# Driverless floor scrubber: product brief

**Who and why**
- For cleaning contractors and site managers of garages, halls and factories, who can't staff night shifts.
- A battery-powered robot that scrubs and dries hard floors, then returns to its dock.

**Performance**
- 2,000 m² an hour on open floor.
- Five hours of scrubbing on a charge.
- Carries 55 litres of clean water, and takes up the dirty water, also in turns.
- At least 30 kg of scrubbing load.
- Climbs ramps of 8 degrees with full water.
- Scrubbing consumables in trade sizes, changed without tools.

**Size and mass**
- Passes a door opening of 850 mm.
- At most 1,100 mm long and 1,250 mm high with everything shut.
- At most 180 kg dry, for a van's tail lift.

**Must fit our existing dock**
- It docks nose first.
- Two charging contacts, centred 433 and 484 mm above the floor, 30 A.
- Drain fitting: needs a mouth of 166 × 76 mm, centred 273 mm up.
- Filling nozzle: centred 920 mm up.

**Safety and surroundings**
- Works among people; IEC 63327 applies.
- Stops before obstacles and drops, and on touch. An emergency stop cuts all drives.
- Indoors, 5 to 40 °C, wet floors, grit and detergent.

**Business**
- 300 a year.
- Factory cost at most €9,500; tooling for the whole product at most €150,000.
- We have a general machine and sheet-metal works with welding, coating, plastics and electronics assembly. Regular suppliers cover castings, forgings, mouldings, extrusions, rubber, springs and textiles.

The designer's answer:

## What the floor and the ramp ask

Full of water the robot weighs 162 + 55 = 217 kg. A ramp of 8° asks 217 × 9.81 × sin 8° = 296 N, and rolling drag of 2% adds 43 N. On wheels of 170 mm that is 14.4 N m at each of two. Geared hub motors rated at 17 N m and 135 rpm suit: they give 1.2 m/s.

For 2,000 m²/h at that speed the path must be at least 0.46 m wide. Two trade pads of 280 mm, 281 mm apart, sweep 561 mm, so 0.99 m/s is enough.

Washing on the level draws an estimated 34.3 A: fan 12, brushes 13, wheels 5, electronics 3.3, pump and valve 1. Five hours take 172 Ah.

## Where everything goes

| Question | Chosen | Alternative | Why it loses |
|---|---|---|---|
| Energy | 25.6 V, 200 Ah lithium iron phosphate, 38 kg | lead-acid | at half discharge it needs 343 Ah, over 200 kg |
| Scrubbing | two discs side by side | one disc of 560 mm | set back clear of the castor, it runs into the drive wheels |
| Third wheel | castor ahead | castor behind | the squeegee's arm swings there |
| Tanks | recovery tank above the battery, clean tank behind | both in line on the base | 356 mm more length, over 1,100 |
| Deck guide | parallel links | one swinging arm | 10 mm of pad wear at 157 mm reach tilts the pad 3.6° |
| Tank process | rotomoulding | injection moulding | two large steel moulds would consume the tooling budget |

The clean tank also forms the rear body, which saves a cover. Its water lies about 153 mm behind the axle, so the robot could rear. Two small wheels therefore stand 5 mm above the floor behind the axle, on sprung arms. Each takes about 145 N at first: 20 N/mm × 15 mm × 38/80. They yield at the foot of a ramp, so that they don't lift the tyres.

## Pressing and lifting two tools with one mechanism

Deck and squeegee use the same 110 mm links, cradle, yoke and 750 N actuator with a self-locking screw. Only springs and guide screws differ.

- **Deck.** Two springs of 4 N/mm each, squeezed 22 mm from free, press with 176 N. With about 15 kg of deck that makes 33 kg. At a friction coefficient of 0.4 and a mean radius of 104 mm, each pad needs 162 × 0.4 × 0.104 = 6.7 N m; its motor is rated at 7. That margin hangs on a guessed friction, which has to be measured; above 0.41 the motor must be stronger.
- **Squeegee.** At a foot of 8° the blades, 343 mm behind the axle, must rise 48 mm. Long soft springs let them float 52 mm up.

The pad disc hangs on magnets and is driven by three dogs. The deck travels 26 mm up; at 38 mm two fixed ejectors push the disc off. Disc and pad are 30 mm high and slide out under the bumper's rim at 35 mm.

## Drying in a turn

On a turning radius of 1.2 m the floor runs under the squeegee at atan(343/1,200) = 16°. A fixed beam would be dragged askew, so the beam trails on an upright pin with 17° each way. In tighter turns it lies against its stops. A second pin gives 3° of roll for uneven floors. The blades span 740 mm, about 90 mm beyond the pads on each side. Foam cores keep the channel between them low, so that the air runs fast. Knob slots open forward let the beam break away on impact.

## Frame and wheel loads

The base is a 4 mm steel plate. Keels and two bulkheads are located in it by tabs, a tank tray lies on the bulkheads, and all are welded. If one wheel carries half the loaded weight, 1,065 N acts 72 mm outside the outer screws of its 8 mm bracket. Through their holes that gives at most 76,700/1,003 = 76 MPa; S235 yields at 235, which leaves room for bumps. Side thrust in turns and fatigue at the threaded holes have yet to be worked out.

## Materials and processes at 300 a year

| Pieces | Material | Process and what it asks |
|---|---|---|
| Chassis, links, cradles, wheel brackets | mild steel S235 | laser, bend, powder coat; flat plates with tabs |
| Squeegee arm, mount, beam, walls | stainless 304 | laser, bend or roll; resists dirty water |
| Tanks | HDPE, 6 mm | rotomoulded; round edges, wide screw holes and shims for scatter |
| Band, lid, shoulders, bumper shell | ABS, 3 mm | vacuum formed and routed; draft |
| Fascia, corner panels | ABS sheet | laser, hot bend; no mould |
| Bezel, pockets, dome housing, pods, bosses | ABS | injection moulded; small moulds |
| Side covers, sensor mast | aluminium 5052 | laser and bend |
| Side skirts | aluminium 6063 | extruded and sawn |
| Deck plate | aluminium 6061, 8 mm | laser, tapped, anodised |
| Blades | natural rubber | die-cut flat; they take the beam's curve |
| Guard rollers, small wheels, swing bushes | acetal | turned |

Motors, actuators, battery, drivers, fan, pump, valves, castor and sensors are bought.

## Stopping for people and edges

A bumper with 8 mm of travel can't stop 1.2 m/s: that would take 90 m/s². Scanner and cameras must stop the robot from speed. The bumper's four switches, which open after 1.5 mm of their stroke, are the last guard at a creep. The scanner must therefore be a safety-rated one that opens the stop circuit without the computer; its field has to be worked out, and must shrink at a creep, or the robot couldn't dock. It costs more and stands some 80 mm high, so room must be made where the base plate now leaves 56. Behind, where no switch feels a touch, the squeegee needs a contact edge in the same circuit. It must reach past the trail wheels and give by more than the robot's stopping way from its reversing creep, which has to be worked out. Two front sensors look down for drops, and two more serve for reversing.

The stop button has four contacts. Two each release one of two contactors in series, and either cuts wheels, brushes, fan and lifts; the others open the wheel driver's torque input and the brakes' supply. So the brakes close even while turning motors hold up the rail.

## Water, air, heat and leads

Clean water runs through tap, strainer, pump and valve to both pads. The fan draws air through the recovery tank, and with it the water from between the blades. Its 38 mm suction hose stretches from 750 to 1,100 mm to follow lift and swing. Wheel leads leave through the motor pilots.

The electronics lose 70 W and the brush motors another 70 W. At 40 m³/h the body's air warms by 11 K and the box's by 5 K more, which means 56 °C in a 40 °C hall. Computer and drivers are therefore ordered for 60 °C. The 4 K left rest on estimated losses: the box must be measured at full load, and get stronger fans if it runs hotter.

## Building and servicing it

Weld and coat the chassis, then fit wheels, castor and lifts. Electrics and battery follow, then the tanks, which are tested for leaks. The front comes on as one unit on its mast, then band, handle and lid. Electronics cover, bumper, side covers and squeegee go on last. The electronics cover slides out to the left with only the left side cover off. The debris basket lifts out under the lid.

## Check against the brief

| Target | Verdict |
|---|---|
| 2,000 m²/h | met: 0.561 × 1.2 × 3,600 = 2,420 at full speed |
| Five hours | to be tested: the estimated budget takes 86% of the pack, but a steady full scrubbing load, with 19 A for the brushes, would take 202 Ah; for that the pack must grow |
| 55 litres | to be tested: of some 64 litres below the full float, recesses take 4.1, pipes and ties 2.6 and the moulding's scatter up to 2, which leaves 55.3. A clean tank 15 mm less deep would hold about 5 too few |
| Drying, also in turns | to be tested; the recovery tank is full after some 45 litres |
| 30 kg scrubbing load | 33 kg estimated; to be tested |
| 8° ramp | torque met; grip and rearing to be tested |
| Tool-free pad change | no tool needed by design; to be tested wet |
| 850 mm door | met: 740 mm, 766 over the squeegee's full swing to both sides |
| 1,100 mm long | met: 980 mm, 1,010 swung, which leaves 90 for the contact edge |
| 1,250 mm high | met: 1,117 mm to the beacon |
| 180 kg dry | met by estimate: 162 kg; to be weighed |
| Dock positions, 30 A | positions met: contacts at 433 and 484 mm, drain mouth of 166 × 76 at 273, nozzle at 920. The charging lead has a 40 A fuse; the contacts' heating at 30 A is to be tested |
| 5 to 40 °C, wet floors, grit, detergent | to be tested |
| IEC 63327, stopping | touch behind and a stop from speed without the computer missed; the rest to be tested |
| Cost and tooling | not costed: quotes must be held against €9,500 and €150,000; rotomoulding, vacuum forming, laser-cut sheet and shared lift parts serve them |

Weak spots that stay open:
- The recovery tank takes only about 45 litres before its float stops the fan, so the robot may have to dock before the clean water is used up. If all 55 litres are to be taken up in one run, that misses the brief, and the tank must take some 10 litres more. At that float the controller must first stop the pump and lift the pads, and let robot and fan run on for 1.5 m. The blades follow 0.77 m behind the pads' front edge, and people could slip on what they hadn't dried.
- The emptying hose's head lies below a full tank's level, so it has its own cock, which must be shut again after use. Forgotten, it spills; a self-closing one must replace it.
- The lid's cranked hinge leaf is no stock form and is made to order.
- The pads stand 1 mm apart and rely on spreading under load to close that line. If a trial shows a streak, one disc must be set back and further in, so that their paths overlap.

The model that follows has neither the safety-rated scanner nor the contact edge yet. Both must be in, and tested together with the pump stop, before the robot may work among people. Would you accept draining at the dock after some 45 litres?

design.py (build123d, millimetres) builds the pieces and their assembly, and ends with product, the parts list, where each made piece names the folder of its shop programs. Its other words: bodies: what moves as one, the first standing still; joins: how the copies of a body hold; joints: a tree, each at 0 in the pose drawn; stops: copies that meet at the end of a range; loops: pins that close a linkage; rolls: how it runs on the floor; springs: their two ends; cables: drawn only; order: each copy with the way it comes from, and how far; show: about six seconds of the product at work; along: threaded on before the wire is fixed; slings: cloth or cord fast to two bodies; yearly: how many are made in a year; spec: the ratings, loads, sizes and flows of such a product; drives: what moves each axis; tools: tool points with their payload. Part 1 of 6:

FILE: design.py
import functools
import math
from collections import namedtuple

from build123d import *


def tan(degrees):
    return math.tan(math.radians(degrees))


def sin(degrees):
    return math.sin(math.radians(degrees))


def cos(degrees):
    return math.cos(math.radians(degrees))


LOW = (Align.CENTER, Align.CENTER, Align.MIN)
HIGH = (Align.CENTER, Align.CENTER, Align.MAX)
SIDES = (1, -1)  # left, right
CLEAR = {3: 3.4, 4: 4.5, 5: 5.5, 6: 6.6, 8: 9}  # clearance holes
PITCH = {3: 0.5, 4: 0.7, 5: 0.8, 6: 1, 8: 1.25, 10: 1.5, 20: 1.5, 40: 1.5}

# Skin: a flat front, two corners and two sides, all leaning in
WALL = 3  # covers
GAP = 2  # seams between covers
BODY_Z = 205  # lower edge of the body, top of the base plate
FRONT_Y, FRONT_HALF, FRONT_LEAN = -427, 153, 2
CORNER_TURN, CORNER_LEAN = 37.6, 1.7
SIDE_X, SIDE_LEAN = 328, 3
REAR_Y, REAR_LOW_Y = 386, 356
SEAM_Z, BAND_Z, BAND_TOP, CONSOLE_Z = 884, 887, 978, 856
BAND_STEP = (63, 125)  # the band's lower edge drops to the console's between these y
CONSOLE_Y, CONSOLE_TOP = 152, 1078
CONSOLE_BACK = ((252, CONSOLE_TOP), (321, 994), (REAR_Y, 913))
LID_Z, LID_LIP, LID_TOP, LID_REAR, LID_NOSE = 984, 993, 1079, 149, -382
LID_SIDE_SLOPE, LID_CORNER_SLOPE, LID_FRONT_SLOPE, LID_BROW = 33, 34, 45, -310
LID_NOTCH = (116, -328)  # half width and rear edge of the notch round the dome housing
HINGE_X, HINGE_LENGTH, HINGE_D, HINGE_Y, HINGE_Z, LID_OPEN = 148, 52, 12, -376, 986, 90
DECK_OPENING, DECK_OPENING_Y = (400, 290), -62
CUTTER_R = 5  # inside corners of routed edges
FORM_PLAY = 0.2  # what stands on the free side of a formed sheet leaves it this room


def side_x(z):
    return SIDE_X - (z - BODY_Z) * tan(SIDE_LEAN)


def front_y(z):
    return FRONT_Y + (z - BODY_Z) * tan(FRONT_LEAN)


def wall_plane(origin, turn, lean):
    """A wall seen from outside: x along it, y up it, z outward. turn is 0 at the front and 90 at the left side."""
    return Plane(origin, (cos(turn), sin(turn), 0), (sin(turn) * cos(lean), -cos(turn) * cos(lean), sin(lean)))


FRONT = wall_plane((0, FRONT_Y, BODY_Z), 0, FRONT_LEAN)
CORNER = wall_plane((FRONT_HALF, FRONT_Y, BODY_Z), CORNER_TURN, CORNER_LEAN)
SIDE = wall_plane((SIDE_X, 0, BODY_Z), 90, SIDE_LEAN)


def facet(point, normal):
    return Plane(point, z_dir=normal)


def other_side(plane):
    (x, y, z), (i, j, k) = plane.origin, plane.z_dir
    return facet((-x, y, z), (-i, j, k))


def both(*planes):
    return [*planes, *map(other_side, planes)]


def slope(a, b):
    """The facet through two (y, z) points; outside is on the left hand of one who goes from a to b, seen from +x."""
    return facet((0, *a), (0, a[1] - b[1], b[0] - a[0]))


def top(z):
    return facet((0, 0, z), (0, 0, 1))


def bottom(z):
    return facet((0, 0, z), (0, 0, -1))


def on_side(y, z, depth=0):
    return SIDE.from_local_coords((y, (z - BODY_Z) / cos(SIDE_LEAN), -depth))


def on_corner(u, v, depth=0):
    return CORNER.from_local_coords((u, v, -depth))


def faceted(planes, inset=0, radius=0):
    """The convex body behind all the planes, made smaller by inset; its edges have the given radius before the inset."""
    core = max(radius, inset) if radius else inset
    with BuildPart() as body:
        Box(3000, 3000, 3000)
        for plane in planes:
            split(bisect_by=plane.offset(-core), keep=Keep.BOTTOM)
        if core > inset:
            offset(amount=core - inset, kind=Kind.ARC)
    return body.part


def hollow_in(plane, outline, depth, slopes):
    """Facets of a pocket under a wall: its mouth is the outline (anticlockwise from outside), each flank has its slope from the wall."""
    planes = [facet(plane.from_local_coords((0, 0, -depth)), -plane.z_dir), plane.offset(90)]
    for a, b, angle in zip(outline, [*outline[1:], outline[0]], slopes):
        out = (plane.x_dir * (b[1] - a[1]) - plane.y_dir * (b[0] - a[0])).normalized()
        planes.append(facet(plane.from_local_coords((*a, 0)), out * sin(angle) - plane.z_dir * cos(angle)))
    return planes


def rounded(points, radius):
    """A polygon with one radius, or one for each corner."""
    radii = radius if isinstance(radius, (list, tuple)) else [radius] * len(points)
    with BuildSketch() as outline:
        Polygon(*points, align=None)
        for point, r in zip(points, radii):
            if r:
                fillet(outline.vertices().sort_by_distance((*point, 0))[0], r)
    face = outline.face()
    return face if face.normal_at().Z > 0 else -face


def own(part, plane):
    """The part in the coordinates of the plane on which it is placed."""
    with BuildPart() as local:
        add(part.transform_shape(plane.forward_transform))
    return local.part


def left_or_right(part, side):
    return part if side > 0 else part.mirror(Plane.YZ)


def strip(points, thick, radius):
    """The section of a bent sheet: its middle runs through the points, and each bend has that inside radius (or one each)."""
    points = [Vector(*p) for p in points]
    ways = [(b - a).normalized() for a, b in zip(points, points[1:])]
    radii = [0, *(radius if isinstance(radius, list) else [radius] * (len(points) - 2)), 0]
    left, right = [], []
    for point, before, after, r in zip(points, [ways[0], *ways], [*ways, ways[-1]], radii):
        out = Vector(-before.Y - after.Y, before.X + after.X) * (thick / 2 / (1 + before.dot(after)))
        turn = before.cross(after).Z
        left.append((tuple(point + out)[:2], r and r + thick * (turn < 0)))
        right.append((tuple(point - out)[:2], r and r + thick * (turn > 0)))
    return rounded(*map(list, zip(*right, *left[::-1])))


def at(point, axis=(0, 0, 1), x=None):
    return (Plane(point, z_dir=axis) if x is None else Plane(point, x_dir=x, z_dir=axis)).location


def pairs(*points):
    """Each point and its twin on the other side."""
    return [(side * x, *rest) for side in SIDES for x, *rest in points]


def bolt_circle(radius, count=4, start=45):
    return [(radius * cos(a), radius * sin(a)) for a in (start + 360 * k / count for k in range(count))]


def holes(d, places, deep=40):
    """Through holes along the z of each place."""
    with Locations(*places):
        Cylinder(d / 2, deep, mode=Mode.SUBTRACT)


def tapped(d, places, deep):
    """Blind threads below each place, drilled two pitches deeper."""
    with Locations(*places):
        Cylinder(d / 2, deep, align=HIGH, mode=Mode.SUBTRACT)
        Cylinder((d - PITCH[d]) / 2, deep + 2 * PITCH[d], align=HIGH, mode=Mode.SUBTRACT)


def circles(d, points):
    """Holes in the sketch that is being drawn."""
    with Locations(*points):
        Circle(d / 2, mode=Mode.SUBTRACT)


def turned(*profile):
    """A round piece about z, from its half section (r, z)."""
    with BuildPart() as piece:
        with BuildSketch(Plane.XZ):
            Polygon(*profile, align=None)
        revolve(axis=Axis.Z)
    return piece.part


def sleeve(outer, bore, length):
    with BuildPart() as piece:
        with BuildSketch():
            Circle(outer / 2)
            Circle(bore / 2, mode=Mode.SUBTRACT)
        extrude(amount=length)
    return piece.part


def curved_strip(radius, thick, z0, z1, half_angle, bolts, bolt_z, bolt_d, edge_r=0):
    """A rolled strip about z, centred on +x; radius is that of its inner face, and bolts are the angles of its holes."""
    with BuildPart() as piece:
        with BuildSketch(Plane.XZ.rotated((0, 0, -half_angle))) as section:
            with Locations((radius, z0)):
                Rectangle(thick, z1 - z0, align=Align.MIN)
            if edge_r:
                fillet(section.vertices(), edge_r)
        revolve(axis=Axis.Z, revolution_arc=2 * half_angle)
        holes(bolt_d, [radial(radius, a, bolt_z) for a in bolts], 4 * thick + 4)
    return piece.part


def radial(radius, angle, z, way=1):
    return at((radius * cos(angle), radius * sin(angle), z), (way * cos(angle), way * sin(angle), 0))


def hose(corners, outside, bore, radius):
    """A hose along straight runs between the corners, with a bend of that radius at each."""
    corners = [Vector(*corner) for corner in corners]
    ways, here = [(b - a).normalized() for a, b in zip(corners, corners[1:])], corners[0]
    with BuildPart() as piece:
        with BuildLine() as middle:
            for corner, before, after in zip(corners[1:], ways, ways[1:]):
                reach = radius * tan(before.get_angle(after) / 2)
                Line(here, corner - before * reach)
                here = corner + after * reach
                TangentArc(corner - before * reach, here, tangent=before)
            Line(here, corners[-1])
        with BuildSketch(Plane(corners[0], z_dir=ways[0])):
            Circle(outside / 2)
            Circle(bore / 2, mode=Mode.SUBTRACT)
        sweep(path=middle.wire())
    return piece.part


UP, DOWN, LEFT, RIGHT, AHEAD, BACK = (0, 0, 1), (0, 0, -1), (1, 0, 0), (-1, 0, 0), (0, -1, 0), (0, 1, 0)
HALF_TURN = Rotation(0, 0, 180)
Coil = namedtuple("Coil", "outer wire coils free fitted")


# Chassis
BASE_T, BASE_HALF, BASE_REAR, BASE_INSET = 4, 322, 335, 12
UNDER_Z = BODY_Z - BASE_T
MIDDLE_Y, BAY_HALF, BULKHEAD_T, BULKHEAD_HALF, BULKHEAD_FLANGE = 20, 108, 4, 280, 32  # the battery bay lies between two bulkheads
BULKHEAD_Y = (MIDDLE_Y - BAY_HALF, MIDDLE_Y + BAY_HALF)  # outer faces
BULKHEAD_TABS, TAB, TAB_PLAY = (-230, -100, 100, 230), 24, 0.3
TRAY_Z, TRAY_T, TRAY_Y, TRAY_TOP, TRAY_LIP = 575, 2.5, (-250, 129), 692, 16
KEEL_X, KEEL_T, KEEL_Z, KEEL_TABS = 64.5, 5, 175, (-255, -40, 90, 225)
PLATE_T = 5  # hangers and lugs
BATTERY, BATTERY_PAD, BATTERY_PAD_T = (480, 200, 240), 10, 12  # the clamps squeeze its pads from 12 to 10
BATTERY_CLAMP_SCREWS = pairs((262, MIDDLE_Y - 20), (262, MIDDLE_Y + 20))
HARNESS_HOLES, HARNESS_D = pairs((100, 160), (135, 160)), 26  # in the base plate, for the wheels' leads and the water hoses
REFILL_Z, DUCT_Z, DUCT, DUCT_R, POWER_DUCT, POWER_WAY_X = 553, 510, (190, 31), 6, (90, 31), 175  # ways through the bulkheads, above the battery

# Running gear
WHEEL_X, WHEEL_Y, WHEEL_D, WHEEL_WIDTH = 272, 135, 170, 56
WHEEL_SEAT_X, WHEEL_PILOT, WHEEL_BOLT_R = 236, 30, 27
BRACKET_T, BRACKET_WIDTH = 8, 110
BRACKET_SCREWS = [(x, y) for x in (172, 200) for y in (-35, 35)]
CASTOR_Y, CASTOR_H, CASTOR_D, CASTOR_TRAIL, CASTOR_PLATE_T = -334, 125, 100, 30, 8  # it swings clear of the pads and of the bumper's stroke
CASTOR_SCREWS = [(x, CASTOR_Y + y) for x in (-40, 40) for y in (-30, 30)]
# Anti-tip wheels on sprung arms. Each bears 145 N at first and 240 N at its stop, so that a full clean tank doesn't rear the robot at rated torque
# or on 10 degrees; they rise to 27 above the floor, so that the tyres keep their grip at the foot of a ramp of 8 degrees
TIP_X, TIP_Y, TIP_T, TIP_CLEAR, TIP_TAB_Y = 150, 298, 4, 5, 246
TIP_PIVOT, TIP_BORE, TIP_ARM_T, TIP_GAP, TIP_SWING, TIP_STOP_R = (218, 46), 8.1, 6, 7.5, 16, 32
TIP_SEAT, TIP_SPRING = (256, 50), Coil(28, 4, 8, 80, 65)
TIP_LEGS = [side * TIP_X + k * (TIP_GAP + TIP_T) / 2 for side in SIDES for k in SIDES]
SCANNER_Y, SCANNER_SCREWS = -345, pairs((24, 0))
BUMP_SWITCH_X, BUMP_SWITCH_Y, BUMP_SWITCH_SCREWS, BUMP_LEAD_X = 64, -400, (-7, 7), 95
SIDE_SWITCH, SWITCH_BRACKET_X = (308, 24, 118), 303
GUARD, GUARD_Y, GUARD_Z, GUARD_T, GUARD_NOTCH = (134, 62), -361, 145, 2, 48  # plate under the scanner

# Lifts of deck and squeegee: the same links, cradle, yoke and actuator
LINK, LINK_T, LINK_HALF, LINK_EYE, LINK_PIN, BUSH_D = 110, 4, 44, 11, 10, 12
CHEEK_HALF = 45.5  # inner faces of hangers and cradle
HANGER_REACH, HANGER_PIVOTS = 13, (100, 146)
CRADLE_T, CRADLE_PIVOTS, CRADLE_LENGTH = 4, (20, 66), 146
CRADLE_SCREWS = pairs((25, 4), (25, 128))
YOKE_Y, GUIDE_PITCH, GUIDE_D, YOKE, YOKE_WALL, YOKE_PIN_DROP, STOP_SLEEVE = 44, 56, 10, (30, 76, 30), 3, 15, 31
DECK_GUIDE, SQUEEGEE_GUIDE = 60, 100  # lengths: the deck has 26 of spring travel, the squeegee 66
DECK_SPRING, DECK_SQUEEZE = Coil(20, 2.2, 9, 63, DECK_GUIDE - YOKE_WALL), 16  # with the deck's weight, 6 of squeeze gives 25 kg and 16 gives 33, with 10 to spare
# The squeegee floats 14 down and 52 up, as the foot of a ramp of 8 degrees asks; with its weight it presses with 115 N, and 155 N at the top
SQUEEGEE_SPRING, SQUEEGEE_SQUEEZE = Coil(20, 1.4, 14, 120, SQUEEGEE_GUIDE - YOKE_WALL), 14
ACTUATOR_SHUT, ACTUATOR_STROKE, ACTUATOR_REACH, ACTUATOR_PIN, LUG_GAP = 180, 75, 64, 6, 21
DECK_Z, CARRIER_Z = 74, 98  # undersides of the two cradles
DECK_UP, DECK_TRAVEL_UP, CARRIER_UP = 38, 26, 22  # the deck travels at 26 up; the last of its stroke throws the pad discs off


class Lift:
    """Where the parts of one lift lie; way is -1 for the deck, ahead of the hangers, and 1 for the squeegee, and out is how far its rod stands out."""

    def __init__(self, way, z, out, spring):
        self.fitted, self.travel = spring.fitted, spring.fitted - STOP_SLEEVE
        self.way, self.out, self.hanger_y = way, out, MIDDLE_Y + way * HANGER_REACH
        rise = z + CRADLE_PIVOTS[0] - HANGER_PIVOTS[0]
        self.y = self.hanger_y + way * math.sqrt(LINK**2 - rise**2)
        self.cradle = Location((0, self.y, z), (0, 0, 90 - 90 * way))
        self.fixed = [(0, self.hanger_y, h) for h in HANGER_PIVOTS]
        self.moving = [(0, self.y, z + h) for h in CRADLE_PIVOTS]
        self.links = [Location(p, (0, 0, 90 - 90 * way)) * Rotation(math.degrees(math.asin(rise / LINK)), 0, 0) for p in self.fixed]
        self.foot = Vector(0, self.y + way * YOKE_Y, z + CRADLE_T + spring.fitted - YOKE_PIN_DROP)
        self.head = Vector(0, MIDDLE_Y + way * (BAY_HALF + ACTUATOR_REACH), self.foot.Z + ACTUATOR_SHUT + out)
        self.axis = (self.foot - self.head).normalized()
        self.actuator = at(self.head, self.axis, Vector(way, 0, 0).cross(self.axis))

    def point(self, x, y, z):
        return (self.cradle * Location((x, y, z))).position

    def guides(self, z):
        return [at(self.point(0, YOKE_Y + k * GUIDE_PITCH / 2, z)) for k in SIDES]


DECK, SQUEEGEE = LIFTS = Lift(-1, DECK_Z, DECK_UP, DECK_SPRING), Lift(1, CARRIER_Z, CARRIER_UP, SQUEEGEE_SPRING)

# Brush deck
BRUSH_X, BRUSH_Y, PAD_D, PAD_Z, PAD_T, DISC_T, KEEPER_T = 140.5, -150, 280, 3, 20, 6, 4  # under load the pads spread and close the 1 between them
BRUSHES = pairs((BRUSH_X, BRUSH_Y))
DISC_Z, HUB_Z = PAD_Z + PAD_T, PAD_Z + PAD_T + DISC_T + KEEPER_T
DECK_T, DECK_R, MOTOR_D, MOTOR_TOP, MOTOR_PILOT, MOTOR_BOLT_R, SHAFT_D = 8, 148, 96, 286, 60, 52, 20
HUB_PILOT, HUB_R, HUB_BOLT_R, HUB_FLANGE_T, HUB_TOP, SHAFT_END, KEY = 56, 50, 40, 10, 62, 30, 6
HUB_CONE, HUB_RECESS = (14, 35), 26  # length and half angle: it centres a disc that lies 10 off
# The pad disc hangs on magnets and is driven by dogs. Two ejectors on the chassis strip it off at the top of the lift, and it slides out under the bumper.
# A new one is pushed in from the side until it lies in the V of two stop rods, 6 from the hub's axis. Lowered on to it and turned slowly, the hub centres it,
# and the dogs drop into its slots
PAD_STOP_D, PAD_STOP_Z, PAD_STOP_SPREAD = 12, 18, 132.5
PAD_STOPS = pairs(*[(KEEL_X + (KEEL_T + PAD_STOP_D) / 2, BRUSH_Y + k * PAD_STOP_SPREAD) for k in SIDES])
DOG_ANGLES, DOG_SLOT = (60, 180, 300), (12.5, 10)  # the slot's width, and its play each way in degrees
HUB_DOGS, HUB_MAGNETS, MAGNET_D, PAD_SCREWS = bolt_circle(HUB_BOLT_R, 3, DOG_ANGLES[0]), bolt_circle(HUB_BOLT_R, 3, 0), 12, bolt_circle(35, 3, 90)
EJECTORS, EJECTOR_Z = pairs(*[(BRUSH_X + x, BRUSH_Y + y) for x, y in bolt_circle(100, 2, 60)]), DISC_Z + DISC_T + DECK_TRAVEL_UP + 2
RETAINER_Z, RETAINER_LIP, RETAINER_SEAT, RETAINER_R, NOZZLE_R = 13, 16, 16.5, 40, 78  # the pad can wear to half before the retainer touches
NOZZLES = pairs((BRUSH_X, BRUSH_Y + NOZZLE_R))
SKIRT_T, SKIRT_Z, SKIRT_SPAN, SKIRT_BOLTS, BAND_T = 3, 5, 110, (-105, -35, 35, 105), 1.5
STRIP_EDGE_R = 0.5  # the bands that clamp the skirts and blades are round-edged strip

# Squeegee, as it hangs when raised
SWING_Y, SWING, STOP_R, ARM_T, THRUST_T, SWING_PIN_D = 106, 17, 29, 8, 2, 16  # the stops keep the rollers off the tyres
SWING_HUB, SWING_SPIGOT, SWING_BUSH, THRUST_R = (34, 32), 28, (20, 12), 20  # diameters and lengths
PITCH_SCREWS = ((0, 392), (0, 412))  # one ahead of the knobs and one behind: they tilt the beam
SWING_AT = SQUEEGEE.point(0, SWING_Y, 0)
# The beam hangs on a second pin like the swing pin, which lies lengthwise: its wheels level it on a floor that falls to one side
ROLL_Y, ROLL_Z, ROLL, ARM_HALF, ARM_BEND, PIN_THREAD = 341, 141, 3, 42, 15, 22
BEAM_Z, BEAM_T, BEAM_HALF, WALL_Z, BLADE_Z, BLADE_T, BLADE_HALF = CARRIER_Z - THRUST_T, 6, 330, 62, 27, 3, 368
BLADE_WALL, LUG_T, CORE_T, THROAT = 4, 4, 25, 36  # the cores, two high, leave a low channel, so that the air runs fast over the floor
FRONT_ARC, REAR_ARC = (440, 700), (478, 570)  # y in the middle and radius, of the faces that the blades lie on
BLADE_BOLTS, BLADE_BOLT_Z = (-285, -171, -57, 57, 171, 285), 78
KNOBS, STUB_Y, STUB_H, SUCTION_D = pairs((60, 402)), 459, 35, 38
ROLLERS, ROLLER_D, ROLLER_H = pairs((305, 360)), 100, 26
TRAIL_X, TRAIL_Y, TRAIL_D, TRAIL_WIDTH, BLADE_FLEX = 140, 497, 50, 16, 3
TRAIL_Z = BLADE_Z + BLADE_FLEX + TRAIL_D / 2
TRAIL_HOLES = [(TRAIL_Y + 11 * k, TRAIL_Z + 3 * k) for k in range(3)]  # the wheels move up a hole as the blades wear

# Bumper
BUMPER_Y, BUMPER_HALF, BUMPER_X, BUMPER_TURN, BUMPER_Z, BUMPER_TOP, BUMPER_SEAM, BUMPER_END = -441, 171, 346, 35, 62, 139, -242, 204
RIM_Z, RIM_H, RIM_OUT, CARRIER_IN, CARRIER_T = 35, 20, 8, 12, 3
CARRIER_TOP, CARRIER_END, CARRIER_TAB_Z, BUMPER_TRAVEL = 116, -190, 126, 8  # the scanners slow the robot to a creep before it touches
MOUNTS, MOUNT_H, MOUNT_POST = ((285, -222), (285, -30)), 20, 55  # rubber mounts
SKIRT_SCREWS = ((-230, 70), (-204, 70), (MOUNTS[1][1], 76), (MOUNTS[1][1], 100))  # (y, z)

# Tanks
TANK_WALL, TANK_EDGE_R, TANK_TOP, TANK_FRONT = 6, 10, 852, ((127, 735), (224, 433))
TANK_STEP = ((REAR_Y, 479), (REAR_LOW_Y, 437))
RECOVERY_HALF, RECOVERY_Y, RECOVERY_OPENING = 275, (-240, 116), (330, 220)
RIBS_X, RIBS_Y, RIB, SIDE_RIB = (-125, 0, 125), (-140, -50), (16, 18), (22, 30)  # half width and depth
SHIM_T = 4  # under band and handle; chosen from 1 to 8 on assembly, to take up the tanks' scatter
RECOVERY_Z = (TRAY_Z + TRAY_T, BAND_TOP - WALL - SHIM_T)
TANK_SCREWS, RECOVERY_SCREWS, DECK_SCREWS = pairs(*[(x, y) for x in (80, 230) for y in (246, 319)]), pairs((200, -205), (200, 70)), pairs((212, -200), (212, 80))
TANK_HOLE_D = 9  # wide round an M6 screw, for the scatter of a rotomoulded tank
PIPE_X, PIPE_Y, PIPE_Z, PORT_Z = -235, 250, (706, 877), 929  # suction pipe through the clean tank
FAN_X, FAN_Y, FAN_D, FAN_LENGTH, FOAM_T, STRAP_Y, STRAP_HALF = 60, 168, 130, 140, 12, 215, 100
ELBOW, ELBOW_R, CUFF_D = (74, 130), 45, SUCTION_D + 8
FAN_TAIL_R, EXHAUST_Y, EXHAUST_Z = 44, 288, (197, PIPE_Z[1])  # a pipe through the clean tank takes the fan's wet air down to the floor
EXHAUST_X = FAN_X - FAN_TAIL_R - 2 - ELBOW[1]
FILLER_Z, FILLER_D, FULL_Z = 805, 50, 818  # neck for a hose in the clean tank's back, and the level of 55 litres
HOSE_Y, HOSE_DEPTH, HOSE_RUN_Z, HOSE_BEND, HOSE_TOP, HOSE_RECESS, CLIP_Z = 276, 23, 254, 45, 799, 46, 630  # drain hose on the left
DRAIN_AT, OUTLET_AT, STRAINER_X, REFILL_X, CLEAN_DRAIN_AT = (-62, -213), (-165, 240), -236, 10, (205, 282)
OVERFLOW_AT, OVERFLOW_Z, OVERFLOW_D = (-EXHAUST_X, EXHAUST_Y), 834, 22  # a standpipe takes 13 l/min to the floor, should the dock not stop filling
TIE_X, TIE_Z = (165, 0, -165), (400, 620)  # six welded tubes tie the clean tank's front to its back, and house the rear sonars and the sounder
REAR_DROPS = pairs((190, 322))
EAR_X, EAR_T, EAR_SCREW_Z, EAR_SEAT_D, BAR_AT, BAR_D, BAR_SEAT = 275, 20, 900, 13, (435, 922), 25, 6
HANDLE_FOOT_X, HANDLE_FOOT_Y, HANDLE_T = 266, (296, 334), 6

# Front column, as (x, height) on the front
MAST_IN, MAST_T, CHEEK_X, BOSS_D = 13, 2.5, 64, 14
BOSS_H = MAST_IN - WALL
BEZEL_V, BEZEL_HALF, BEZEL_H, THIN = (116, 677), 90, 8, 2.5
ROOT_R = THIN / 2  # inside corners between moulded walls; the outside of each has one wall more, where there is room
CAMERA_V, CAMERA_FLOOR, RECESS_V, RIDGE_V, RIDGE_H = 622, -8, (362, 560), (457, 472), 6
DOWN_TILT, DOWN_V, TOF_TILT, TOF_V, CAMERA_DEEP, TOF_DEEP, BAR_T = 35, 543, 30, 418, 25, 30, 8
CONTACT_V, CONTACT_PITCH, CONTACT, CONTACT_SCREW_X, INSULATOR = 253, 51, (85, 23, 10), 25, (120, 122, 3)
CONTACT_SLEEVE, CONTACT_WASHER_T = 7, 1.5  # the leads are clamped on these, and not on plastic
POCKET_V, POCKET, POCKET_DEEP, POCKET_RIM, HOSE_D = 68, (166, 76), 80, 9, 25
FLAP, FLAP_T = (174, 67), 1.5
SENSOR_X, SONAR_V, SONAR, CAP_V, CAP, DROP_V, DROP = 120, 61, (27, 54), 643, (24, 28), 534, (47, 55)
DOME_FACE = Plane((0, -368, 1019), LEFT, (0, -sin(46), cos(46)))
POD_AT, POD_TURN, POD_BOSSES = (187, 914), 27, pairs((30, 29))
BEACON_AT, BEACON_R = (180, 200, CONSOLE_TOP), 29
LIGHT_BOARD, LIGHT_SCREW_X, LIGHT_SOCKET_X = (104, 16), 47, 38
LIGHT_LEADS, LEAD_HOLE_D = ((120, 664), (170, 60)), 16  # holes in the mast's corners
CONTROL_BOARD, CONTROL_SCREWS = (140, 100), pairs((65, -45), (65, 45))
BOARD_T = 1.6

# Electrics and water gear on the bulkheads: (x, z) of the middle, then (width, height, depth)
BOX_Z, BOX, BOX_T, BOX_MOUNT, SEAL_T = 442, (540, 180, 92), 2, 15, 2
BOX_Y = BULKHEAD_Y[0] - BOX_MOUNT
BOX_MOUNTS = pairs((256, BOX_Z - 65), (256, BOX_Z + 65))
# Two fans blow through the box, along the fins, and two more blow the body's warm air out under the base plate. At 20 m3/h each, the box's 70 W and
# the brush motors' 70 W warm the body's air by 11 K and the box's by 5 K more
COOLER, COOLER_BORE, BASE_FANS, BOX_FAN_Y, BOX_FAN_Z = (60, 25), 56, pairs((185, -250)), -153, 36
COOLER_SCREWS = pairs((25, 25), (25, -25))
BOX_UNITS = {"computer": ((-175, BOX_Z), (126, 120, 50)), "wheel driver": ((175, BOX_Z - 43), (126, 72, 50)), "cleaning driver": ((175, BOX_Z + 41), (126, 72, 50))}
REAR_UNITS = {"main contactor": ((160, 360), (44, 56, 50)), "second contactor": ((232, 385), (44, 56, 50)), "charge contactor": ((160, 275), (44, 56, 50)), "converter": ((232, 275), (44, 74, 32)),
              "fuse": ((215, 455), (80, 28, 36)), "branch fuse": ((118, 460), (30, 24, 32)), "lift fuse": ((118, 419), (30, 24, 32)), "charge fuse": ((243, 540), (30, 24, 32)),
              "pump": ((-185, 440), (130, 62, 62)), "filter": ((STRAINER_X, 314), (40, 60, 51)), "valve": ((-62, 380), (30, 36, 72))}
EAR_OUT, FOOT_T = 7, 3  # each unit has two screws, in ears beside it
DRAIN_VALVE_Y, DRAIN_VALVE, DUMP_PORT_Y = -235, (64, 80, 80), -22


def unit_screws(unit):
    (x, z), (width, _, _) = unit
    return [(x + side * (width / 2 + EAR_OUT), z) for side in SIDES]


# Band with the rear console: one vacuum forming
CONSOLE_SIDE = wall_plane((side_x(LID_LIP), 0, LID_LIP), 90, LID_SIDE_SLOPE)
SCREEN_FACE = Plane((0, *[(a + b) / 2 for a, b in zip(*CONSOLE_BACK[:2])]), (-1, 0, 0), slope(*CONSOLE_BACK[:2]).z_dir)
REAR_FACE = wall_plane((0, REAR_Y, CONSOLE_BACK[2][1]), 180, 2)
BAND_EDGE_R = 6


@functools.cache
def band_body(inset):
    with BuildPart() as body:
        add(faceted([FRONT, *both(CORNER, SIDE, CONSOLE_SIDE), top(CONSOLE_TOP), slope(*CONSOLE_BACK[:2]), slope(*CONSOLE_BACK[1:]), REAR_FACE, bottom(CONSOLE_Z - 30)], BAND_EDGE_R))
        add(faceted([bottom(BAND_TOP), wall_plane((0, CONSOLE_Y, BAND_TOP), 180, -3)], -BAND_EDGE_R, 3), mode=Mode.SUBTRACT)
        offset(amount=BAND_EDGE_R - inset, kind=Kind.ARC)
    return body.part


def deck_opening():
    (width, length), y = DECK_OPENING, DECK_OPENING_Y
    return rounded([(-width / 2, y - length / 2), (width / 2, y - length / 2), (width / 2, y + length / 2), (-width / 2, y + length / 2)], 40)


FLAP_NOTCH = (FLAP[0] - 16, BAND_Z + FLAP[1] - 8)  # width and top
HINGE_SCREWS = pairs((128, -358), (128, -343))
SCREEN_SCREW_X, LIDAR_WAY = 60, (-88, -316, BAND_TOP)
SCREEN_SCREWS = [SCREEN_FACE.location * Location((side * SCREEN_SCREW_X, 0, 0)) for side in SIDES]
STOP_BUTTON, KEY_SWITCH = (SCREEN_FACE.location * Location((x, 0, 0)) for x in (160, -175))
POD_PLACES = [at(Vector(side * side_x(POD_AT[1]), *POD_AT), (side * cos(SIDE_LEAN), 0, sin(SIDE_LEAN)), (0, side, 0)) * Rotation(0, 0, -side * POD_TURN) for side in SIDES]
EAR_SCREWS = [at((side * EAR_X, REAR_Y + 28, EAR_SCREW_Z), BACK) for side in SIDES]
CONSOLE_SLOPE = Plane((0, *[(a + b) / 2 for a, b in zip(*CONSOLE_BACK[1:])]), LEFT, slope(*CONSOLE_BACK[1:]).z_dir)
VENTS = [CONSOLE_SLOPE.location * Location((x, 0, 0)) for x in range(-120, 121, 20)]  # the fan motor's cooling air
ISOLATOR, CHARGE_SOCKET = (CONSOLE_SLOPE.location * Location((x, 0, 0)) for x in (165, 228))
POD_SCREWS = [place * Location((*p, 0)) for place in POD_PLACES for p in POD_BOSSES]
BAND_HOLES = {  # by diameter
    CLEAR[4]: SCREEN_SCREWS, CLEAR[5]: [at((*p, BAND_TOP)) for p in HINGE_SCREWS], 11: VENTS, 14: [*[place * Location((0, 4, 0)) for place in POD_PLACES], at(LIDAR_WAY)],
    3.7: POD_SCREWS, TANK_HOLE_D: [*[at((*p, BAND_TOP)) for p in DECK_SCREWS], *[at((side * EAR_X, REAR_Y + 0.5, EAR_SCREW_Z), BACK) for side in SIDES]],
    22.3: [STOP_BUTTON, KEY_SWITCH, at(BEACON_AT), SCREEN_FACE.location], 40.5: [ISOLATOR, CHARGE_SOCKET]}


def make_band():
    with BuildPart() as band:
        add(band_body(0))
        add(band_body(WALL), mode=Mode.SUBTRACT)
        with BuildSketch(Plane.YZ):  # lower edge
            Polygon((-500, 700), (500, 700), (500, CONSOLE_Z), (BAND_STEP[1], CONSOLE_Z), (BAND_STEP[0], BAND_Z), (-500, BAND_Z), align=None)
        extrude(amount=400, both=True, mode=Mode.SUBTRACT)
        with BuildSketch(Plane.XY.offset(BAND_TOP)):
            add(deck_opening())
        extrude(amount=2 * WALL, both=True, mode=Mode.SUBTRACT)
        with Locations((0, front_y(BAND_Z), FLAP_NOTCH[1])):
            Box(FLAP_NOTCH[0], 30, 80, align=HIGH, mode=Mode.SUBTRACT)
        for d, places in BAND_HOLES.items():
            holes(d, places, 4 * WALL)
    return band.part


# Lid
LID_REAR_FACE = wall_plane((0, LID_REAR, LID_Z), 180, 3)
LID_NOSE_FACE = wall_plane((0, LID_NOSE, LID_LIP), 0, 3)
HINGE_NOTCH = (HINGE_X + HINGE_LENGTH / 2 + 3, 995)  # outer x and top
HOOD_LEAN = 10
PULL, PULL_Y = (100, 34), 112  # opening for the recessed pull


@functools.cache
def lid_body(inset):
    corner = wall_plane(on_corner(0, LID_LIP - BODY_Z), CORNER_TURN, LID_CORNER_SLOPE)
    brow = wall_plane((0, LID_BROW, LID_TOP), 0, LID_FRONT_SLOPE)
    shared = [top(LID_TOP), brow, LID_NOSE_FACE, LID_REAR_FACE, bottom(LID_Z - 20)]
    cheek = wall_plane((HINGE_NOTCH[0] - 1, 0, HINGE_NOTCH[1]), 90, HOOD_LEAN)
    with BuildPart() as body:
        add(faceted([*shared, *both(CORNER, SIDE, corner, CONSOLE_SIDE)], inset, 5))
        add(faceted([*shared, *both(cheek)], inset, 5))  # the brow runs on past the corners, as a hood over each hinge
    return body.part


def lid_notch():
    half, rear = LID_NOTCH
    return rounded([(-half, -450), (half, -450), (half, rear), (-half, rear)], CUTTER_R + 1)


def pull_opening():
    (width, length), y = PULL, PULL_Y
    return rounded([(-width / 2, y - length / 2), (width / 2, y - length / 2), (width / 2, y + length / 2), (-width / 2, y + length / 2)], 8)


def make_lid():
    with BuildPart() as lid:
        add(lid_body(0))
        add(lid_body(WALL), mode=Mode.SUBTRACT)
        split(bisect_by=top(LID_Z))
        with BuildSketch(Plane.XY.offset(LID_Z - 1)):
            add(lid_notch())
        extrude(amount=120, mode=Mode.SUBTRACT)
        with BuildSketch(Plane.XY.offset(HINGE_NOTCH[1])):  # room for the hinge knuckles
            with Locations((0, LID_NOSE)):
                Rectangle(2 * (HINGE_NOTCH[0] + WALL), 50)
        extrude(amount=-20, mode=Mode.SUBTRACT)
        extrude(Pos(0, 0, LID_TOP) * pull_opening(), amount=2 * WALL, both=True, mode=Mode.SUBTRACT)
    return lid.part


# Shoulders: formed over the corner, with a dip under the light and a scoop above the side cover
EYE = [(34, 594), (166, 639), (166, 660), (34, 615)]  # slanted light, on the corner
LAMP_TOP, LAMP_FOOT, LAMP_U = 197, 43, (193, 199)  # upright light: its ends, and its front edge at each
SHOULDER_FOOT = (28, 252)  # the shoulder's lower front corner
COVER_FRONT_Y, COVER_TOP_Z, COVER_REAR = -253, 722, ((125, 722), (222, 426), (219, BODY_Z))
COVER_SCREWS, COVER_SCREW_Z = (-201, 87), 674
SHOULDER_REAR_Y, SCOOP_Z, COVER_T, COVER_SPACER = 123, 790, 2, 14
SCOOP_DEPTH = COVER_T + COVER_SPACER + FORM_PLAY
SHOULDER_VIEW = wall_plane((0, 0, 0), 90, SIDE_LEAN)  # it is drawn off its tool, and trimmed, square to the side


@functools.cache
def shoulder_body(inset):
    front, low, high = COVER_FRONT_Y - 5, COVER_TOP_Z - BODY_Z, SCOOP_Z - BODY_Z
    scoop = hollow_in(SIDE, [(front, 60), (190, 60), (190, low), (60, high), (front + 34, high), (front, high - 30)], SCOOP_DEPTH, [30, 20, 14, 14, 22, 28])
    dip = hollow_in(CORNER, [(-30, EYE[0][1] - 60), (178, EYE[1][1] - 31), (178, 760), (-30, 760)], 6, [10, 30, 20, 30])
    with BuildPart() as body:
        add(faceted([CORNER, SIDE, top(SEAM_Z + 40), bottom(340), facet((0, 200, 0), BACK), SHOULDER_VIEW.reverse().offset(2 * inset - 160)], inset, 6))
        add(faceted(scoop, -inset, 20), mode=Mode.SUBTRACT)
        add(faceted(dip, -inset, 6), mode=Mode.SUBTRACT)
    return body.part


def shoulder_outline():
    edge, tail = COVER_FRONT_Y - GAP, COVER_SCREW_Z - 18  # it runs on behind the side cover, to the cover's screws
    corners = [
        (on_corner(EYE[0][0] + 1, EYE[0][1] - 2, 8), 2), (on_corner(SHOULDER_FOOT[0] + 1, SHOULDER_FOOT[1] + 3, WALL), 12), (on_corner(LAMP_U[0], LAMP_TOP + GAP, WALL), 0), (on_side(edge, BODY_Z + LAMP_TOP + GAP, 1.5), 2),
        (on_side(edge, tail, 1.5), CUTTER_R + 1), (on_side(SHOULDER_REAR_Y + 25, tail, SCOOP_DEPTH), 4), (on_side(SHOULDER_REAR_Y, COVER_TOP_Z + 12, 5), 20),
        (on_side(SHOULDER_REAR_Y, CONSOLE_Z - 2), 3), (on_side(BAND_STEP[0] - 1, SEAM_Z), 3), (on_corner(EYE[1][0] + 2, SEAM_Z - BODY_Z, 8), 2), (on_corner(EYE[1][0] + 2, EYE[1][1] - 2, 8), CUTTER_R + 1)]
    return rounded([tuple(SHOULDER_VIEW.to_local_coords(point))[:2] for point, _ in corners], [r for _, r in corners])


def cover_screws(depth, sides=SIDES):
    return [at(Vector(side * p.X, p.Y, p.Z), (side * cos(SIDE_LEAN), 0, sin(SIDE_LEAN))) for side in sides for p in (on_side(y, COVER_SCREW_Z, depth) for y in COVER_SCREWS)]


def make_shoulder(side):
    with BuildPart() as shoulder:
        add(shoulder_body(0))
        add(shoulder_body(WALL), mode=Mode.SUBTRACT)
        with BuildSketch(SHOULDER_VIEW.offset(175)):
            add(shoulder_outline())
        extrude(amount=300, mode=Mode.INTERSECT)
        holes(8, cover_screws(SCOOP_DEPTH, [1]), 4 * WALL)
    return left_or_right(own(shoulder.part, SHOULDER_VIEW), side)


def mirrored(plane):
    """Where the mirrored twin of a piece on that plane goes."""
    (x, y, z), (a, b, c), (i, j, k) = plane.origin, plane.x_dir, plane.z_dir
    return at((-x, y, z), (-i, j, k), (a, -b, -c))


def both_corners(points, depth, turn=0):
    places = [CORNER.location * Location((u, v, -depth), (0, 0, turn)) for u, v in points]
    return [*places, *[mirrored(Plane(place)) for place in places]]


def on_front(x, v, out=0, tilt=0):
    return FRONT.location * Location((x, v, out), (tilt, 0, 0))


def crease(plane, other, v):
    """How far along a wall it meets the next one, at that height."""
    return (other.origin - plane.from_local_coords((0, v, 0))).dot(other.z_dir) / plane.x_dir.dot(other.z_dir)


TOP_V = SEAM_Z - BODY_Z
SIDE_CAP_FACE, SIDE_CAP = Plane(on_side(-269, 226), BACK, SIDE.z_dir), (18, 28)


def round_the_corner(outline):
    """Sheet that lies on the corner and is bent round on to the side, as far as the side cover."""
    with BuildPart() as sheet:
        add(faceted([CORNER, SIDE], 0, 4 * WALL + 1))
        add(faceted([CORNER, SIDE], WALL, 4 * WALL + 1), mode=Mode.SUBTRACT)
        extrude(CORNER * outline, amount=50, both=True, mode=Mode.INTERSECT)
        split(bisect_by=facet((0, COVER_FRONT_Y - GAP, 0), AHEAD))
    return sheet.part


def make_corner_panel(side):
    points = [(crease(CORNER, FRONT, 0) + GAP, 0), (270, 0), (270, LAMP_FOOT), (LAMP_U[1], LAMP_FOOT), (LAMP_U[0], LAMP_TOP), SHOULDER_FOOT, EYE[0], EYE[3], EYE[2], (EYE[2][0], TOP_V), (crease(CORNER, FRONT, TOP_V) + GAP, TOP_V)]
    with BuildPart() as panel:
        add(round_the_corner(rounded(points, [0, 0, 0, 0, 0, 18, 0, 0, 0, 0, 0])))
        with BuildSketch(SIDE_CAP_FACE):
            RectangleRounded(SIDE_CAP[0] + 0.6, SIDE_CAP[1] + 0.6, 7)
        extrude(amount=2 * WALL, both=True, mode=Mode.SUBTRACT)
    return left_or_right(panel.part, side)


def make_upright_lens(side):
    return left_or_right(round_the_corner(rounded([(LAMP_U[1], LAMP_FOOT), (270, LAMP_FOOT), (270, LAMP_TOP), (LAMP_U[0], LAMP_TOP)], 0)), side)


def make_slanted_lens():
    with BuildPart() as lens:
        with BuildSketch():
            add(rounded(EYE, 2))
        extrude(amount=WALL / 2, both=True)
    return lens.part


COVER_FOOT_X, CLINCH_D, SMALL_CLINCH_D = 297, 6.4, 5.4
COVER_FOOT_SCREWS = pairs((308, -150), (308, 60))


def make_side_cover(side):
    x, z = side_x(BODY_Z + COVER_T / 2) - COVER_T / 2 / cos(SIDE_LEAN), BODY_Z + COVER_T / 2
    outline = [(COVER_FRONT_Y, BODY_Z - 20), (COVER_REAR[2][0], BODY_Z - 20), (COVER_REAR[2][0], BODY_Z + 20), *COVER_REAR[1::-1], (COVER_FRONT_Y, COVER_TOP_Z)]
    with BuildPart() as cover:
        with BuildSketch(Plane.XZ):
            add(strip([(COVER_FOOT_X, z), (x, z), (x - 600 * tan(SIDE_LEAN), z + 600)], COVER_T, COVER_T))
        extrude(amount=300, both=True)
        with BuildSketch(SIDE):
            add(rounded([(y, z - BODY_Z) for y, z in outline], [0, 0, 0, 150, 85, 62]))
        extrude(amount=60, both=True, mode=Mode.INTERSECT)
        holes(CLEAR[5], cover_screws(0, [1]), 10)
        holes(CLINCH_D, [at((*p, BODY_Z)) for p in COVER_FOOT_SCREWS[:2]], 10)
    return left_or_right(cover.part, side)


# Front column: its pieces are drawn with x across, y up and z outward
def make_fascia():
    with BuildPart() as fascia:
        with BuildSketch():
            Polygon(*[(side * crease(FRONT, CORNER, v), v) for side, v in ((-1, 0), (1, 0), (1, TOP_V), (-1, TOP_V))], align=None)
            with Locations((0, sum(BEZEL_V) / 2)):
                RectangleRounded(2 * BEZEL_HALF - 22, BEZEL_V[1] - BEZEL_V[0] - 22, 12, mode=Mode.SUBTRACT)
            with Locations((0, POCKET_V)):
                RectangleRounded(POCKET[0] + 2 * (THIN + ROOT_R) + 0.2, POCKET[1] + 2 * (THIN + ROOT_R) + 0.2, 11, mode=Mode.SUBTRACT)  # it centres the pocket by the blend under its rim
            for v, (width, high), r, play in ((SONAR_V, SONAR, 13, 0.6), (CAP_V, CAP, 9.5, 1.6), (DROP_V, DROP, 9, 0)):
                with Locations(*pairs((SENSOR_X, v))):
                    RectangleRounded(width + play, high + play, r, mode=Mode.SUBTRACT)
        extrude(amount=-WALL)
    return fascia.part


def flared(v, width, high, radius, z0, z1, lean, grow=0):
    """A rounded block from z0 to z1 whose sides lean outward by that angle on the way; grow makes it larger all round."""
    way = math.copysign(1, z1 - z0)
    with BuildPart() as block:
        for z in (z0 - way * grow, z1):
            out = way * (z - z0) * tan(lean) + grow / cos(lean)
            with BuildSketch(Plane.XY.offset(z)):
                with Locations((0, v)):
                    RectangleRounded(width + 2 * out, high + 2 * out, radius + out)
        loft(ruled=True)
    return block.part


def at_level(edges, z):
    """The edges that lie flat at that height."""
    return edges.filter_by(Plane.XY).filter_by_position(Axis.Z, z - 0.01, z + 0.01)


RIDGE = Plane.XY.offset(RIDGE_H)
DOWN_SEAT = Location((0, DOWN_V, RIDGE_H - (RECESS_V[1] - 2 - DOWN_V) * tan(DOWN_TILT)), (DOWN_TILT, 0, 0))
TOF_SEAT = Location((0, TOF_V, RIDGE_H - (RIDGE_V[0] - TOF_V) * tan(TOF_TILT)), (TOF_TILT, 0, 0))
CAMERA_SEAT = Location((0, CAMERA_V, CAMERA_FLOOR))
CONTACT_SCREWS = pairs(*[(CONTACT_SCREW_X, CONTACT_V + k * CONTACT_PITCH / 2) for k in SIDES])

@functools.cache
def bezel_body(inset):
    """All that lies more than inset behind the bezel's face."""
    half, (v0, v1), face = 63, RECESS_V, BEZEL_H - inset
    with BuildPart() as body:
        add(flared(sum(BEZEL_V) / 2, 2 * BEZEL_HALF - 10, BEZEL_V[1] - BEZEL_V[0] - 10, 17, BEZEL_H, -60, 32, -inset))
        add(flared(CAMERA_V, 104, 37, 5, CAMERA_FLOOR, BEZEL_H + 5, 34, inset), mode=Mode.SUBTRACT)
        fillet(at_level(body.edges(), face), ROOT_R + THIN - inset)
        fillet(at_level(body.edges(), CAMERA_FLOOR - inset), ROOT_R + inset)
        for v, width, high, radius, floor, lean in (((v0 + v1) / 2, 2 * half + 4, v1 - v0 + 1, 6, RIDGE_H, 25), (CONTACT_V, INSULATOR[0] + 2, INSULATOR[1] + 2, 13, BEZEL_H - INSULATOR[2], 10)):  # two shallow steps
            add(flared(v, width, high, radius, floor, BEZEL_H + 5, lean, inset), mode=Mode.SUBTRACT)
            fillet(at_level(body.edges(Select.LAST), face if inset else floor), ROOT_R)
        for low, high, below, above in ((RIDGE_V[1], v1 - 2, 22, DOWN_TILT), (v0 + 3, RIDGE_V[0], 63, TOF_TILT)):
            wedge = hollow_in(RIDGE, [(-half, low), (half, low), (half, high), (-half, high)], 60, [below, 74, above, 74])
            add(faceted(wedge, -inset, 6).split(RIDGE.offset(0.1 - inset), Keep.BOTTOM), mode=Mode.SUBTRACT)
            if inset:
                fillet(at_level(body.edges(Select.LAST), RIDGE_H - inset), ROOT_R)
    return body.part


def bezel_back():
    """What lies behind the fascia's face, outside the recesses."""
    with BuildPart() as back:
        Box(400, 1600, 100, align=HIGH)
        with Locations((0, sum(BEZEL_V) / 2)):
            Box(2 * BEZEL_HALF - 26, BEZEL_V[1] - BEZEL_V[0] - 26, 100, align=HIGH, mode=Mode.SUBTRACT)
    return back.part


def make_bezel():
    with BuildPart() as bezel:
        add(bezel_body(0))
        add(bezel_body(THIN), mode=Mode.SUBTRACT)
        add(bezel_back(), mode=Mode.SUBTRACT)
        for seat, width, high in ((CAMERA_SEAT, 91, 25), (DOWN_SEAT, 91, 19), (TOF_SEAT, 88, 38)):
            with BuildSketch(Plane.XY.offset(seat.position.Z)):
                with Locations((0, seat.position.Y)):
                    SlotOverall(width, high)
            extrude(amount=18, both=True, mode=Mode.SUBTRACT)
        holes(CONTACT_SLEEVE + 0.4, [at(p) for p in CONTACT_SCREWS])
        holes(8, [at((0, CONTACT_V))])
    return bezel.part


def make_contact_carrier():
    with BuildPart() as carrier:
        with BuildSketch():
            RectangleRounded(*INSULATOR[:2], 12)
            circles(CONTACT_SLEEVE + 0.4, [(x, v - CONTACT_V) for x, v in CONTACT_SCREWS])
            circles(6, [(0, 0)])
        extrude(amount=INSULATOR[2])
    return carrier.part


def make_charging_bar():
    with BuildPart() as bar:
        with BuildSketch():
            SlotOverall(*CONTACT[:2])
        extrude(amount=CONTACT[2])
        tapped(4, [at((side * CONTACT_SCREW_X, 0, 0), DOWN) for side in SIDES], 6)
    return bar.part


POCKET_PORT, POCKET_STUB = (0, -18), 24


def pocket_room(grow):
    shrink = POCKET_DEEP * tan(3)
    with BuildPart() as room:
        add(flared(0, POCKET[0] - 2 * shrink, POCKET[1] - 2 * shrink, 3, -POCKET_DEEP, 10 if grow < THIN else 0, 3, grow))
        fillet(at_level(room.edges(), -POCKET_DEEP - grow), ROOT_R + grow)
    return room.part


def make_dock_pocket():  # low down it takes the dock's drain fitting; behind the flap, its filling nozzle
    with BuildPart() as pocket:
        add(pocket_room(THIN))
        add(flared(0, POCKET[0] + 2 * POCKET_RIM - 1, POCKET[1] + 2 * POCKET_RIM - 1, 15, THIN, 0, 11))
        fillet(pocket.faces().filter_by(Plane.XY).sort_by(Axis.Z)[1].inner_wires()[0].edges(), ROOT_R)  # under the rim
        with Locations((*POCKET_PORT, -POCKET_DEEP)):  # hose stub
            Cone(HOSE_D / 2 - 0.4, HOSE_D / 2, POCKET_STUB, align=HIGH)
            fillet(at_level(pocket.edges(Select.LAST), -POCKET_DEEP - THIN), ROOT_R)
            add(turned((0, -17), (HOSE_D / 2 - 0.4, -17), (HOSE_D / 2 + 0.5, -18), (HOSE_D / 2 + 0.5, -19), (HOSE_D / 2 - 0.5, -23), (0, -23)))  # bead, ahead of the clamp
            fillet(pocket.edges(Select.LAST).filter_by(GeomType.CIRCLE).sort_by(Axis.Z)[-1], ROOT_R)
        add(pocket_room(0), mode=Mode.SUBTRACT)
        fillet(at_level(pocket.edges(Select.LAST), THIN), THIN)  # the mouth; a flat stays on the rim, by which the upper pocket is bonded
        with Locations((*POCKET_PORT, -POCKET_DEEP + 1)):
            Cone(HOSE_D / 2 - 2.6, HOSE_D / 2 - 2.1, POCKET_STUB + 1, align=HIGH, mode=Mode.SUBTRACT)
    return pocket.part


DROP_TILT, DROP_WALL = 48, 2
DROP_SEAT = Location((0, DROP[1] / 2 - 8, -8 * tan(DROP_TILT)), (DROP_TILT, 0, 0))


def drop_room(grow):
    x, y = DROP[0] / 2 - 0.5, DROP[1] / 2
    return faceted(hollow_in(Plane.XY, [(-x, -y), (x, -y), (x, y), (-x, y)], 40, [24, 56, DROP_TILT, 56]), -grow, 3)


def make_drop_pocket():
    with BuildPart() as pocket:
        add(drop_room(DROP_WALL))
        split(bisect_by=Plane.XY, keep=Keep.BOTTOM)
        add(flared(0, DROP[0] + 8, DROP[1] + 12, 3, -DROP_WALL, 0, 5))
        add(drop_room(0), mode=Mode.SUBTRACT)
        with BuildSketch():
            with Locations((0, DROP_SEAT.position.Y)):
                SlotOverall(18, 6)
        extrude(amount=-30, mode=Mode.SUBTRACT)
    return pocket.part


def make_refill_flap():
    with BuildPart() as flap:
        with BuildSketch():
            add(rounded([(-FLAP[0] / 2, 0), (FLAP[0] / 2, 0), (FLAP[0] / 2, FLAP[1]), (-FLAP[0] / 2, FLAP[1])], [0, 0, 15, 15]))
            with Locations((0, FLAP[1] / 2 - 1)):  # slits for the dock's nozzle
                Rectangle(154, 1.2, mode=Mode.SUBTRACT)
                with GridLocations(48, 0, 4, 1):
                    Rectangle(1.2, 50, mode=Mode.SUBTRACT)
        extrude(amount=FLAP_T)
    return flap.part


def make_panel_boss():
    return turned((1.3, 0), (BOSS_D / 2, 0), (BOSS_D / 2, -2), (3.9, -2), (3.7, -BOSS_H), (1.45, -BOSS_H))


DOME_V, DOME_R, DOME_BOSS = -9, 34, (46, 10.5)  # the boss: x and how deep it ends
DOME_REAR = -305


@functools.cache
def dome_body(inset):
    outline, drafts = [(-82, -65), (82, -65), (111, -46), (111, 46), (-111, 46), (-111, -46)], (5, 5, 2, 44, 2, 5)
    flanks = []
    for a, b, draft in zip(outline, [*outline[1:], outline[0]], drafts):
        flanks.append(facet((*a, 0), Vector(b[1] - a[1], a[0] - b[0]).normalized() * cos(draft) + Vector(0, 0, sin(draft))))
    return faceted([Plane.XY, *flanks, bottom(-110)], inset, THIN + 0.5)


def dome_back():
    """The band, on which the dome housing sits, and what lies behind the housing."""
    with BuildPart() as back:
        add(faceted([FRONT, top(BAND_TOP)], -FORM_PLAY, BAND_EDGE_R))
        add(faceted([facet((0, DOME_REAR, 0), AHEAD)]))
    return own(back.part, DOME_FACE)


def make_dome_housing():
    with BuildPart() as housing:
        add(dome_body(0))
        add(dome_body(THIN), mode=Mode.SUBTRACT)
        add(dome_back(), mode=Mode.SUBTRACT)
        with Locations(*pairs((DOME_BOSS[0], DOME_V, -1))):
            Cone(3.3, 3.5, DOME_BOSS[1] - 1, align=HIGH)
        with Locations(*pairs((DOME_BOSS[0], DOME_V, -THIN))):
            Cone(1.45, 1.3, DOME_BOSS[1], align=HIGH, mode=Mode.SUBTRACT)
        holes(2 * DOME_R + 5, [at((0, DOME_V))], 10)
    return housing.part


POD_TILT, POD_WALL, POD_LOW = 36, 2, -20
POD_SEAT = Location((0, 0, 18), (POD_TILT, 0, 0))


@functools.cache
def pod_body(inset):
    """The left one: its outline runs out into a point at the upper front and at the lower rear."""
    outline, slopes = [(-48, POD_LOW), (80, POD_LOW), (82, -6), (46, 57), (-42, 57), (-72, 4)], (78, 45, 85, 40, 72, 78)
    flanks = []
    for a, b, angle in zip(outline, [*outline[1:], outline[0]], slopes):
        flanks.append(facet((*a, 0), Vector(b[1] - a[1], a[0] - b[0]).normalized() * sin(angle) + Vector(0, 0, cos(angle))))
    return faceted([Plane(POD_SEAT), *flanks, bottom(-20)], inset, 2.5)


def pod_boss(z0, z1, r0, r1):
    with BuildPart() as bosses:
        with Locations(*[(*p, z0) for p in POD_BOSSES]):
            Cone(r0, r1, z1 - z0, align=LOW)
    return bosses.part


def make_camera_pod(side):
    with BuildPart() as pod:
        add(pod_body(0))
        add(pod_body(POD_WALL), mode=Mode.SUBTRACT)
        add(pod_boss(0, 30, 3.5, 3.9) & pod_body(POD_WALL / 2))  # two screws from inside the band set its aim
        add(pod_boss(0, 20, 1.45, 1.25), mode=Mode.SUBTRACT)
        with Locations((0, POD_LOW + 0.5, 0)):  # land on which the gate is trimmed
            Box(5, 1, 1.5, align=LOW)
        split(bisect_by=Plane.XY)
        with BuildSketch():
            with Locations((0, 0.7)):
                SlotOverall(86, 26.5)
        extrude(amount=40, mode=Mode.SUBTRACT)
    return left_or_right(pod.part, side)


# Sensor mast: it carries the whole front
FASCIA_BOSSES = pairs((SENSOR_X, 135), (SENSOR_X, 400), (SENSOR_X, 600))
CORNER_BOSSES, SHOULDER_BOSSES = [(45, 60), (160, 110), (45, 200), (60, 655)], [(70, 330), (165, 270), (110, 500)]
MAST_FEET = [*pairs((SENSOR_X, FRONT_Y + 36)), *pairs(tuple(on_corner(110, 0, 36))[:2])]
EYE_TURN = math.degrees(math.atan2(EYE[1][1] - EYE[0][1], EYE[1][0] - EYE[0][0]))
LIGHT_BOARDS = [*both_corners([(104, 628)], MAST_IN, EYE_TURN), *both_corners([(196, 120)], MAST_IN, 90)]
LIGHT_SCREWS = [board * Location((x, 0, BOARD_T)) for board in LIGHT_BOARDS for x in (-LIGHT_SCREW_X, LIGHT_SCREW_X)]
BOSSES = [*[on_front(*p, -WALL) for p in FASCIA_BOSSES], *both_corners(CORNER_BOSSES, WALL), *both_corners(SHOULDER_BOSSES, WALL)]
